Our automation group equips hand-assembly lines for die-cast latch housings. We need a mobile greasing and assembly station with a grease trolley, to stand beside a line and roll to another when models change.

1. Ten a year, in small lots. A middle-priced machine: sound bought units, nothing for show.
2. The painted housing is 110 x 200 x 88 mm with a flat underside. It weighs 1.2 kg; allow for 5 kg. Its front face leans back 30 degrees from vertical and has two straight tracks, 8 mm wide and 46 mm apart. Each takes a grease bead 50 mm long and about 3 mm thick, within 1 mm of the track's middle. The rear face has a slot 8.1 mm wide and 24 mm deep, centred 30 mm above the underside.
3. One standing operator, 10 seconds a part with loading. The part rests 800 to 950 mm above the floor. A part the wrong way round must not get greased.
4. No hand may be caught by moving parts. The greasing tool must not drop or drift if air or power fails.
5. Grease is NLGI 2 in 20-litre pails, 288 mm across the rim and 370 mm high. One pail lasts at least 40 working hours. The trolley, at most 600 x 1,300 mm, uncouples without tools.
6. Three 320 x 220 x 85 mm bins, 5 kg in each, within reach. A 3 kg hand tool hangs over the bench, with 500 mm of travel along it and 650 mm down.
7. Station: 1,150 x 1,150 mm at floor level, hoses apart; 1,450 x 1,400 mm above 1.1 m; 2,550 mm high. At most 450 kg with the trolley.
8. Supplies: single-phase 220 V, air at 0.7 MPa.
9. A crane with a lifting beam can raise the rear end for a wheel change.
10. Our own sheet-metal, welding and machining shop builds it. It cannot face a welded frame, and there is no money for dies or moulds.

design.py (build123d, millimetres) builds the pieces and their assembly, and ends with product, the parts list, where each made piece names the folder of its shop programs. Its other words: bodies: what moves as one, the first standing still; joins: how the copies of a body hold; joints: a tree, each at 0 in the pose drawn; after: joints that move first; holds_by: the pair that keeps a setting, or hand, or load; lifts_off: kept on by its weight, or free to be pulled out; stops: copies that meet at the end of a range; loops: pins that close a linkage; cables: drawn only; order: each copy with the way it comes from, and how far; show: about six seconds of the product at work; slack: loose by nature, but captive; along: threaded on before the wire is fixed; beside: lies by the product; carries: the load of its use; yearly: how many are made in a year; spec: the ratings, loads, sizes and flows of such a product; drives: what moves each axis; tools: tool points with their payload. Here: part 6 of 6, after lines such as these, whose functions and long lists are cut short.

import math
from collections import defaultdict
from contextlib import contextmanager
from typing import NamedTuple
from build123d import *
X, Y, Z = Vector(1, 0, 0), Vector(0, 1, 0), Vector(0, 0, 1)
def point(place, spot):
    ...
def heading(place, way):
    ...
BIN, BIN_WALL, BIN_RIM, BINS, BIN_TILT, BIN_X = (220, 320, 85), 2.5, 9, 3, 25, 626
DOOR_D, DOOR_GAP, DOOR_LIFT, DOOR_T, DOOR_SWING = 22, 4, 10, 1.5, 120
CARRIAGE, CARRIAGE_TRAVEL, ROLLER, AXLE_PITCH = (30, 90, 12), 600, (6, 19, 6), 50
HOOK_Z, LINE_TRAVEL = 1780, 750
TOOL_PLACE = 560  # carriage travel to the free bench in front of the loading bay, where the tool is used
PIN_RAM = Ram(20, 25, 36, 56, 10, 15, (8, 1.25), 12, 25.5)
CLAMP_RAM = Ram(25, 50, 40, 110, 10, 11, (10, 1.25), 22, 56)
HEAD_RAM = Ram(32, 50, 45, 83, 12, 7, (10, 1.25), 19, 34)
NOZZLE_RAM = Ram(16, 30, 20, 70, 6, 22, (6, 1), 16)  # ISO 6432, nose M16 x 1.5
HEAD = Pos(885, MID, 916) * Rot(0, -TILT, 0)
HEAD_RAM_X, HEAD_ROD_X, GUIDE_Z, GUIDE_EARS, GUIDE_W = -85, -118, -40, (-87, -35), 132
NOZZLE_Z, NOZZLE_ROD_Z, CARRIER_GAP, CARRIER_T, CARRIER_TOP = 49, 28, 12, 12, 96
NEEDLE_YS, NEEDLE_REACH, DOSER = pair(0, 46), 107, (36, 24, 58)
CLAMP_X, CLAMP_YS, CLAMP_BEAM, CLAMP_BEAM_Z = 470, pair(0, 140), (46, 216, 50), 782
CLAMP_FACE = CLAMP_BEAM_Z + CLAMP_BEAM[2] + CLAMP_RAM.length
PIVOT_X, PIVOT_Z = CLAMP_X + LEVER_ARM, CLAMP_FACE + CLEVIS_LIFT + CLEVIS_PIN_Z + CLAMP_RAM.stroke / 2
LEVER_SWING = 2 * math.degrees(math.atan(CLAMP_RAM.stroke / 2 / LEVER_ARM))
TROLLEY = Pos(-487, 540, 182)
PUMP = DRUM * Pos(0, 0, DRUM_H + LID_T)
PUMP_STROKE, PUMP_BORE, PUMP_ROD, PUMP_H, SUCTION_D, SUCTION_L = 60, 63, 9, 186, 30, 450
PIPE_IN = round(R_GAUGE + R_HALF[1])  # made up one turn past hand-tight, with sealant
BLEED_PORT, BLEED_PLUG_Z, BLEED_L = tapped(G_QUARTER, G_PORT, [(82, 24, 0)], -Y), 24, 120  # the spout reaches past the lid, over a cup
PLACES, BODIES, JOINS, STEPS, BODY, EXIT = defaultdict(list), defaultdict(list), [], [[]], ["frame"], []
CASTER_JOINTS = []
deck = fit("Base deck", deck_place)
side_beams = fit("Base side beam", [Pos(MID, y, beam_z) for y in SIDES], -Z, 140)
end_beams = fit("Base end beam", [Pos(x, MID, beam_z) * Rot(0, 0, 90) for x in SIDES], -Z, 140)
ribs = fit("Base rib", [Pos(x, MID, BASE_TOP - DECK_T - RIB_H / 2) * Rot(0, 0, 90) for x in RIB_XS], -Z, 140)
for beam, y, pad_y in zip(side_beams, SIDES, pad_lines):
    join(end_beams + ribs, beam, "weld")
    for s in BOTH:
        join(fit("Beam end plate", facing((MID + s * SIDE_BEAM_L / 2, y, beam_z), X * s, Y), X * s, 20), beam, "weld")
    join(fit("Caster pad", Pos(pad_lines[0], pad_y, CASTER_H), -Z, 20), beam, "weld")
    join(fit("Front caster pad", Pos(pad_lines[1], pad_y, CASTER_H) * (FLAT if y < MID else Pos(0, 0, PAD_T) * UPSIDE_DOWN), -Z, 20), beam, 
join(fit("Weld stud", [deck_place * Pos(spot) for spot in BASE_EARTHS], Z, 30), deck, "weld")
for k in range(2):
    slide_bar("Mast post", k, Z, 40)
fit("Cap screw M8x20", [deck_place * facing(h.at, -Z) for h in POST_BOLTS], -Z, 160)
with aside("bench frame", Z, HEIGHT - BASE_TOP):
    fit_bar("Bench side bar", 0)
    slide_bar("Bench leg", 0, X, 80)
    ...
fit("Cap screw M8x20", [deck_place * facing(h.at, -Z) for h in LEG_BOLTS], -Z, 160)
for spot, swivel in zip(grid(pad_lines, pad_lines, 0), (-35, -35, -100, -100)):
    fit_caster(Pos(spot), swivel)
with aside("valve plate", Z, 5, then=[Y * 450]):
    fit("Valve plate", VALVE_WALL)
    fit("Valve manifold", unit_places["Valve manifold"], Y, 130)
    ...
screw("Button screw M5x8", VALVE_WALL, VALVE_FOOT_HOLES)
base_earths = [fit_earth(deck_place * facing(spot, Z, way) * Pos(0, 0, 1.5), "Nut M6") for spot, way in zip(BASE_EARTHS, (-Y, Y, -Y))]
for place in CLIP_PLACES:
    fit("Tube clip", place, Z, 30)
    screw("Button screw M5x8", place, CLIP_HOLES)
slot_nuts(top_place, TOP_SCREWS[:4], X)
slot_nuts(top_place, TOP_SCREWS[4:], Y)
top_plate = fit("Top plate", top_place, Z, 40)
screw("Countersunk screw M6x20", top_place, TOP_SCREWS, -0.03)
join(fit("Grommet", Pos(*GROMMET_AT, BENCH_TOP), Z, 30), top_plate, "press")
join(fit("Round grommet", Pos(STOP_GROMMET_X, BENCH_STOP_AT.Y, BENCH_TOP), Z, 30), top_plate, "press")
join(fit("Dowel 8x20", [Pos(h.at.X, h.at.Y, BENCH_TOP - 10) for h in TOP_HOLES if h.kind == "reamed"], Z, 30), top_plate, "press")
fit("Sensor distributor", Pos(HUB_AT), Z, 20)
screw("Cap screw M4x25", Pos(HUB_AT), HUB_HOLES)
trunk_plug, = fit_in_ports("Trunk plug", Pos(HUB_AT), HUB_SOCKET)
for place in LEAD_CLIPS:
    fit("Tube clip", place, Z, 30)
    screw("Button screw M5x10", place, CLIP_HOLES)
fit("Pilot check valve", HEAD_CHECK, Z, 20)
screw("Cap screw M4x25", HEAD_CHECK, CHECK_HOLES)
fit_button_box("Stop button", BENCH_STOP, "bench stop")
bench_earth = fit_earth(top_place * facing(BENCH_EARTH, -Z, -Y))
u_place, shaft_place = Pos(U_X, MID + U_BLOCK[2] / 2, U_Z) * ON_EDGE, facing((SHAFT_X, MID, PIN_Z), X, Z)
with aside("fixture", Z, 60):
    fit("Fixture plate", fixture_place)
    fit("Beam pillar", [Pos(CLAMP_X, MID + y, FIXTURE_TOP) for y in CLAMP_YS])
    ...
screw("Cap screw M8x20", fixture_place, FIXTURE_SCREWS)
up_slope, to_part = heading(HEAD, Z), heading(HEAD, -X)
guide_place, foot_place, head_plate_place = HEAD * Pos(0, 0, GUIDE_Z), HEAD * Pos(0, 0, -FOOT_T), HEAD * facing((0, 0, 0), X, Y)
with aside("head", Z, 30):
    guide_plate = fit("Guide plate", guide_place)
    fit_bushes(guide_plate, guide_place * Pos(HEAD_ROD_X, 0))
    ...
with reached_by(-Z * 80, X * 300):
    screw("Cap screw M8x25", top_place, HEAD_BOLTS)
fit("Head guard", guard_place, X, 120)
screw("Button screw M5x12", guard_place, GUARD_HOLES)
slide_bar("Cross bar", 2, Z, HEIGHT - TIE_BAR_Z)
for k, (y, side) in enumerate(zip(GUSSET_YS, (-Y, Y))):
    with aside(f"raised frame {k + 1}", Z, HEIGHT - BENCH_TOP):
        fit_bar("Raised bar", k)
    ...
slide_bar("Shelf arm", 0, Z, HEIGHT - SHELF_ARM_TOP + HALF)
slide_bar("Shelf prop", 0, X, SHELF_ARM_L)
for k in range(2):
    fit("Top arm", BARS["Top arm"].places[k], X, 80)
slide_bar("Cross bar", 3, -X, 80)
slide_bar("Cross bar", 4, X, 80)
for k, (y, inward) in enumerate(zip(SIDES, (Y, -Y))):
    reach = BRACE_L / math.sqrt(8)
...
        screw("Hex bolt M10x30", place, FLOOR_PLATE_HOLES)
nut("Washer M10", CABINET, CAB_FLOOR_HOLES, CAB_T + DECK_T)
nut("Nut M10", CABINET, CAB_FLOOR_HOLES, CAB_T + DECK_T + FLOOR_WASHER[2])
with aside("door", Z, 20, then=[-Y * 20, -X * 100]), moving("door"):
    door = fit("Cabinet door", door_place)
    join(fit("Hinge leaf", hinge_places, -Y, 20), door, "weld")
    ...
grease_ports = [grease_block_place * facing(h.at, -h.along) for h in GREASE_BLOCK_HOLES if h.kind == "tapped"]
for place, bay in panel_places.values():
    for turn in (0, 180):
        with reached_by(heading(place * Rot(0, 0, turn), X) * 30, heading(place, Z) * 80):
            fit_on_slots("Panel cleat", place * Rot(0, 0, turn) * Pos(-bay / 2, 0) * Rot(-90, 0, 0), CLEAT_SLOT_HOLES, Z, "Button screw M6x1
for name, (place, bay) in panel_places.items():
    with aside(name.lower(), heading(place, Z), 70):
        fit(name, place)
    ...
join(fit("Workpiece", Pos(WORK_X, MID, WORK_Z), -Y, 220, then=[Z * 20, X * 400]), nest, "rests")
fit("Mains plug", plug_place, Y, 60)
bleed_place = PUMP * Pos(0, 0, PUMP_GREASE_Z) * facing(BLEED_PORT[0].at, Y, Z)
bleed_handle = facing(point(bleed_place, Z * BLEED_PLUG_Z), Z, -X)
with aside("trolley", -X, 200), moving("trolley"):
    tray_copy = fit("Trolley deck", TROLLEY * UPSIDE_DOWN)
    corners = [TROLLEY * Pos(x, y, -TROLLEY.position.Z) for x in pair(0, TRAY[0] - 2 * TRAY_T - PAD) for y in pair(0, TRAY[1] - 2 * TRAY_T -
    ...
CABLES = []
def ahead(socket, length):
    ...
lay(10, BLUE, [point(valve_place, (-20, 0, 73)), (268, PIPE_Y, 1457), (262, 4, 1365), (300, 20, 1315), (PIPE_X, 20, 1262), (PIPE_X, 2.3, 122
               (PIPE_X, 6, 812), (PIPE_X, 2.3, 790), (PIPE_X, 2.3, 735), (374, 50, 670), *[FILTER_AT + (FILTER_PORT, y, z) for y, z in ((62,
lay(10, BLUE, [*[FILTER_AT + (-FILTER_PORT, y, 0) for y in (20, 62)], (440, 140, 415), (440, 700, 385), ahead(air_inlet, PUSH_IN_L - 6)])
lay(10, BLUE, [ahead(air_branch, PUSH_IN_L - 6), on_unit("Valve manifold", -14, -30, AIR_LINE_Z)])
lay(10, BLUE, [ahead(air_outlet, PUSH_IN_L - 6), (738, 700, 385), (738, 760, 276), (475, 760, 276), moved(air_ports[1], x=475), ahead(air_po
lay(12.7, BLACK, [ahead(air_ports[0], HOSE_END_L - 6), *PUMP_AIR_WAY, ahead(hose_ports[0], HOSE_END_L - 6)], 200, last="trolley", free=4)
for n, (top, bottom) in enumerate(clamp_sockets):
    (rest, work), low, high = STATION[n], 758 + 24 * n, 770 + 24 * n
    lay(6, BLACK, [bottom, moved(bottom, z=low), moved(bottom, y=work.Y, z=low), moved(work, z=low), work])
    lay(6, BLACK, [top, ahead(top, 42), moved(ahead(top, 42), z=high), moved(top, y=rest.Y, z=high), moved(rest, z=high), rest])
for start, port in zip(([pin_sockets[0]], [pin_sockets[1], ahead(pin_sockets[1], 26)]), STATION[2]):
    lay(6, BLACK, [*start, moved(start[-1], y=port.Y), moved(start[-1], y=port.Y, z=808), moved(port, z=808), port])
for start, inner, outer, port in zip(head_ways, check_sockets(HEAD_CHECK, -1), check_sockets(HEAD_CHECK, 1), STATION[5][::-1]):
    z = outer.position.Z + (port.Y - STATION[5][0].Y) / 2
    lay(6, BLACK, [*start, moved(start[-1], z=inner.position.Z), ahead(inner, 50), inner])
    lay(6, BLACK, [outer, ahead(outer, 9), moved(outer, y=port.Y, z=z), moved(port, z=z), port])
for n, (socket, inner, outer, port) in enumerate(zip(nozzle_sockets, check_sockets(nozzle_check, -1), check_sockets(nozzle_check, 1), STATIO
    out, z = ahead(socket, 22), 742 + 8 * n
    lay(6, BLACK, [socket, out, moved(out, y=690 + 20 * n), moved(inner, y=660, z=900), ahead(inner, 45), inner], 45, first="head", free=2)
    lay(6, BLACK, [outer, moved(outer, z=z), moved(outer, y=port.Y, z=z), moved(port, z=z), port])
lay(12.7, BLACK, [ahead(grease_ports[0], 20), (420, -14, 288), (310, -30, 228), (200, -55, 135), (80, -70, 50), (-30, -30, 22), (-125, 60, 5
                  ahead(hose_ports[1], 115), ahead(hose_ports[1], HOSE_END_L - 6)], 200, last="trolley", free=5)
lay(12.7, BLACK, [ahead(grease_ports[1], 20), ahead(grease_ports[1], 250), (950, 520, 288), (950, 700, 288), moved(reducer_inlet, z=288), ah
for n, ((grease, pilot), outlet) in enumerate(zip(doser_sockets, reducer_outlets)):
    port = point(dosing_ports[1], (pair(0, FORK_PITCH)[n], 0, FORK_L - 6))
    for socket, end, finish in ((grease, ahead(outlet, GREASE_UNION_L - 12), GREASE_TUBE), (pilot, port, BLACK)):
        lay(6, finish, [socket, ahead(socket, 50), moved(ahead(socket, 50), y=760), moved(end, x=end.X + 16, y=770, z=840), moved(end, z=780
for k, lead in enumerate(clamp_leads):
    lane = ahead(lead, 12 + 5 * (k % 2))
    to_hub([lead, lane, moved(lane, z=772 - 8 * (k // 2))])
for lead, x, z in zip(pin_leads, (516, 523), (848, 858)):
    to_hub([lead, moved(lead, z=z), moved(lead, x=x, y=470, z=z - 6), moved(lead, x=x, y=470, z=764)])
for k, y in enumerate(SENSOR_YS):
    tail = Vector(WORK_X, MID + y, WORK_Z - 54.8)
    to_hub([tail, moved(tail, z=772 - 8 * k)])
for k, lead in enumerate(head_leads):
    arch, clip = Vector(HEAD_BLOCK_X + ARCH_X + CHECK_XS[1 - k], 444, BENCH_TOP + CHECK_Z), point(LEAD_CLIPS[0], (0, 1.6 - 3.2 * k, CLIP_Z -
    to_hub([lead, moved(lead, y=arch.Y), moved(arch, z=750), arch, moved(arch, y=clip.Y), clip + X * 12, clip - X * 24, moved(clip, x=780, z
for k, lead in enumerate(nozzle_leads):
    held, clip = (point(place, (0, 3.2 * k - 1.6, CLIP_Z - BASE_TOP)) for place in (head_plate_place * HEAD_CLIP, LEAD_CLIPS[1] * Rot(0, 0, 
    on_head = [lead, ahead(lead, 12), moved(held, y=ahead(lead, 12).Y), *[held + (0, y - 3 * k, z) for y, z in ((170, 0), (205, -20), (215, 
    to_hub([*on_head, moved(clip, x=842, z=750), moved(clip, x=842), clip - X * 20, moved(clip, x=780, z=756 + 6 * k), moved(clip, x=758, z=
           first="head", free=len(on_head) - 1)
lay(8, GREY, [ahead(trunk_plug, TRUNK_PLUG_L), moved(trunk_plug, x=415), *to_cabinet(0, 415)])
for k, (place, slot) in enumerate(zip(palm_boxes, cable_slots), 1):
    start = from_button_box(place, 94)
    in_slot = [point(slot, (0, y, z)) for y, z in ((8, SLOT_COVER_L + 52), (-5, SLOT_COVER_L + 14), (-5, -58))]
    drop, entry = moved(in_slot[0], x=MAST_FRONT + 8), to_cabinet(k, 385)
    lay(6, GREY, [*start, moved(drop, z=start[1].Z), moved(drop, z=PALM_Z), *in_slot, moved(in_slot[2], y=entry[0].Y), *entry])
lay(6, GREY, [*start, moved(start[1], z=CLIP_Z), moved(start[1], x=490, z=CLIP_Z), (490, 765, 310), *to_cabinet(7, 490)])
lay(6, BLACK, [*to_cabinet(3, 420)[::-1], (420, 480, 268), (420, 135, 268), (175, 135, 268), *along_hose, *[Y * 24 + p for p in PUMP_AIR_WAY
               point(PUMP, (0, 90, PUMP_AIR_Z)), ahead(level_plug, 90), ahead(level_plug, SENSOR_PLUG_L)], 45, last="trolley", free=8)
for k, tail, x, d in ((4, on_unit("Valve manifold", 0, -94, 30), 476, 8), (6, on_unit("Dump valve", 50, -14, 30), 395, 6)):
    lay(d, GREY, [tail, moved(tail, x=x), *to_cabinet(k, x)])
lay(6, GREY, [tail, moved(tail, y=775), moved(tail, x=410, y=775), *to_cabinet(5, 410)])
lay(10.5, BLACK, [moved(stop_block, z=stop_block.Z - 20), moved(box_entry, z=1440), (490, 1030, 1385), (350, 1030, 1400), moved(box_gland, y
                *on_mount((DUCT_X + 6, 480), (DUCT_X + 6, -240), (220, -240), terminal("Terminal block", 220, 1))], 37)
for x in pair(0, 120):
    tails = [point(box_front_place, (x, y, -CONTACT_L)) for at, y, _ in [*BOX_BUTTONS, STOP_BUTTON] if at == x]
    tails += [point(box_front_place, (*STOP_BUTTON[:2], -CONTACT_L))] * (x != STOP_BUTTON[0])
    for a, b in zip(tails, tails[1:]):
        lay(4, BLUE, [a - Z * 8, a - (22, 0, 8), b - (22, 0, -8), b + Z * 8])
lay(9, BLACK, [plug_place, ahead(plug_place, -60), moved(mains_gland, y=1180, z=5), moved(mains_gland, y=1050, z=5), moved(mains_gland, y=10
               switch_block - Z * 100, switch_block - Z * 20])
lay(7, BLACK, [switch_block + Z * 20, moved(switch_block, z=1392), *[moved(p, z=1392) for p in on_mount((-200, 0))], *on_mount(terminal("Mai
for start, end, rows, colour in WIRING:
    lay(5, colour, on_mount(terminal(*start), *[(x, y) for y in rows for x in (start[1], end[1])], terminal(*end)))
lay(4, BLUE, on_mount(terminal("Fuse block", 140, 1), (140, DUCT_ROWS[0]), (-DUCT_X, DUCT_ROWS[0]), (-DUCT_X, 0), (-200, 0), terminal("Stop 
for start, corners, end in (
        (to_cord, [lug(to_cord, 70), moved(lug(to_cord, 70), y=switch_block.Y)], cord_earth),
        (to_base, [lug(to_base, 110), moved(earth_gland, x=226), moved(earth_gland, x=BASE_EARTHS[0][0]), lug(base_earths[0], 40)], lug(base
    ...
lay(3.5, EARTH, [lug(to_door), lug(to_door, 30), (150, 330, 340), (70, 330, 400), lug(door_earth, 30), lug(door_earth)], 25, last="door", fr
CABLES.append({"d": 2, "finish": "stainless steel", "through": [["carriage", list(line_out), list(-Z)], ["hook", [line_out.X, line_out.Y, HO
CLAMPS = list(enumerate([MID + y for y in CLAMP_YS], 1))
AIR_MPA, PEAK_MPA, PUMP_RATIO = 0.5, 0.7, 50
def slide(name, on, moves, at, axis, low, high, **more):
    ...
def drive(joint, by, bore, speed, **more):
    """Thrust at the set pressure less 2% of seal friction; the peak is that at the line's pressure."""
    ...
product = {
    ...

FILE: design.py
    "joints": [
        slide("locating pin", "frame", "pin", shaft_place.position, X, 0, PIN_RAM.stroke),
        *[slide(f"clamp {n}", "frame", f"clamp rod {n}", (CLAMP_X, y, CLAMP_FACE), Z, 0, CLAMP_RAM.stroke) for n, y in CLAMPS],
        *[{"name": f"lever {n}", "type": "hinge", "on": "frame", "moves": f"lever {n}", "at": [PIVOT_X, y, PIVOT_Z], "axis": list(Y)} for n, y in CLAMPS],
        slide("tilted head", "frame", "head", point(guide_place, (HEAD_ROD_X, 0, 0)), up_slope, 0, HEAD_RAM.stroke),
        slide("nozzle slide", "head", "nozzle slide", point(HEAD, (0, 0, NOZZLE_ROD_Z)), to_part, 0, NOZZLE_RAM.stroke),
        slide("tool carriage", "frame", "carriage", carriage_place.position, -Y, 0, CARRIAGE_TRAVEL),
        {"name": "tool line", "type": "cord", "on": "carriage", "moves": "hook", "at": list(line_out), "axis": list(-Z), "range": [0, LINE_TRAVEL],
         "after": {"tool carriage": TOOL_PLACE}, "holds_by": ["Spring balancer-1", "Line stop-1"]},
        slide("trolley", "frame", "trolley", TROLLEY.position, -X, 0, 450, loose=True),  # braked in use; with both couplers and the sensor plug parted it rolls away
        slide("pump", "trolley", "pump rod", PUMP.position, Z, 0, PUMP_STROKE),
        {"name": "door", "type": "hinge", "on": "frame", "moves": "door", "at": list(hinge_places[1].position), "axis": list(Z), "range": [0, DOOR_SWING], "after": {"lock": 90}, "lifts_off": True},
        {"name": "lock", "type": "hinge", "on": "door", "moves": "lock", "at": list(lock_place.position), "axis": list(X), "range": [0, 90], "holds_by": ["Lock housing-1", "Lock knob-1"]},
        {"name": "air valve", "type": "hinge", "on": "frame", "moves": "valve handle", "at": list(PLACES["Valve handle"][0].position), "axis": list(-Y), "range": [0, 90],
         "holds_by": ["Ball valve-1", "Valve handle-1"]},
        {"name": "grease bleed", "type": "hinge", "on": "trolley", "moves": "bleed handle", "at": list(bleed_handle.position), "axis": list(-Z), "range": [0, 90],
         "holds_by": ["Bleed valve-1", "Bleed handle-1"]},
        {"name": "pail bail", "type": "hinge", "on": "trolley", "moves": "bail", "at": list(PLACES["Pail bail"][0].position), "axis": list(Y), "slack": True},
        *CASTER_JOINTS,
    ],
    "loops": [{"type": "slot", "between": [f"lever {n}", f"clamp rod {n}"], "at": [CLAMP_X, y, PIVOT_Z - CLAMP_RAM.stroke / 2], "axis": list(Y),
               "along": list(heading(Rot(0, -LEVER_SWING, 0), X))} for n, y in CLAMPS],
    "stops": [{"joint": "locating pin", "at": PIN_RAM.stroke, "between": ["Guide shaft-1", "U block-1"]},
              {"joint": "tilted head", "at": HEAD_RAM.stroke, "between": [head_stop, guide_plate]},
              {"joint": "nozzle slide", "at": NOZZLE_RAM.stroke, "between": [nozzle_stop, head_plate]},
              {"joint": "tool carriage", "at": 0, "between": [carriage, "Rail buffer-2"]},
              {"joint": "tool carriage", "at": CARRIAGE_TRAVEL, "between": [carriage, "Rail buffer-1"]}],
    "drives": [drive("locating pin", ["Pin cylinder-1", "Pin piston-1"], PIN_RAM.bore, 100),
               *[drive(f"clamp {n}", [f"Clamp cylinder-{n}", f"Clamp piston-{n}"], CLAMP_RAM.bore, 150) for n, _ in CLAMPS],
               drive("tilted head", ["Head cylinder-1", "Head piston-1"], HEAD_RAM.bore, 100, brake=True),  # each slide's brake is its double pilot check valve
               drive("nozzle slide", ["Nozzle cylinder-1", "Nozzle piston-1"], NOZZLE_RAM.bore, 100, brake=True),
               drive("pump", ["Air motor-1", "Pump rod-1"], PUMP_BORE, 550)],
    "tools": [{"on": "Needle-1", "at": list(point(HEAD, (-NEEDLE_REACH, NEEDLE_YS[0], NOZZLE_Z))), "payload_kg": 0.5},
              {"on": "Tool hook-1", "at": [line_out.X, line_out.Y, HOOK_Z - 42], "payload_kg": 3}],
    "cables": CABLES,
    "order": STEPS[0],
    "show": [{"light": True, "seconds": 0.3},
             {"move": {"locating pin": PIN_RAM.stroke}, "seconds": 0.5},
             {"move": {"clamp 1": CLAMP_RAM.stroke, "clamp 2": CLAMP_RAM.stroke}, "seconds": 0.7},
             {"move": {"nozzle slide": NOZZLE_RAM.stroke}, "seconds": 0.5},
             {"move": {"tilted head": HEAD_RAM.stroke, "pump": PUMP_STROKE}, "seconds": 1},
             {"move": {"nozzle slide": 0, "pump": 0}, "seconds": 0.5},
             {"move": {"tilted head": 0, "clamp 1": 0, "clamp 2": 0, "locating pin": 0}, "seconds": 0.7},
             {"move": {"tool carriage": TOOL_PLACE}, "seconds": 0.8},
             {"move": {"tool line": LINE_TRAVEL}, "seconds": 0.7},
             {"move": {"tool line": 0}, "seconds": 0.7},
             {"move": {"tool carriage": 0}, "seconds": 0.8}],
    "carries": [{"on": [nest], "newtons": 50}, *[{"on": [f"Bin-{k + 1}"], "newtons": 50} for k in range(BINS)]],
    "beside": ["Mains plug-1"],
    # The mass is an estimate: 290 kg for the station and 60 kg for the trolley.
    "spec": {"grams": 350000, "volts": 220, "watts": 140,
             "flows": [{"of": "air", "bar": round(10 * PEAK_MPA), "in": list(point(pipe_place, (0, 48, PIPE_IN - 28))), "out": list(point(valve_place, (-20, 0, 73))), "bore": 7},
                       {"of": "air", "bar": round(10 * PEAK_MPA), "in": list(ahead(air_ports[1], 12)), "out": list(ahead(air_ports[0], 12)), "bore": 5},
                       {"of": "grease", "bar": round(10 * PEAK_MPA * PUMP_RATIO), "in": list(ahead(grease_ports[0], 12)), "out": list(ahead(grease_ports[1], 12)), "bore": 5},
                       {"of": "grease", "bar": round(10 * PEAK_MPA * PUMP_RATIO), "in": list(ahead(bleed_place, 4)), "out": list(ahead(bleed_place, BLEED_L - 4)),
                        "open": {"grease bleed": 90}, "shut": {"grease bleed": 0}, "bore": 3}]},
}
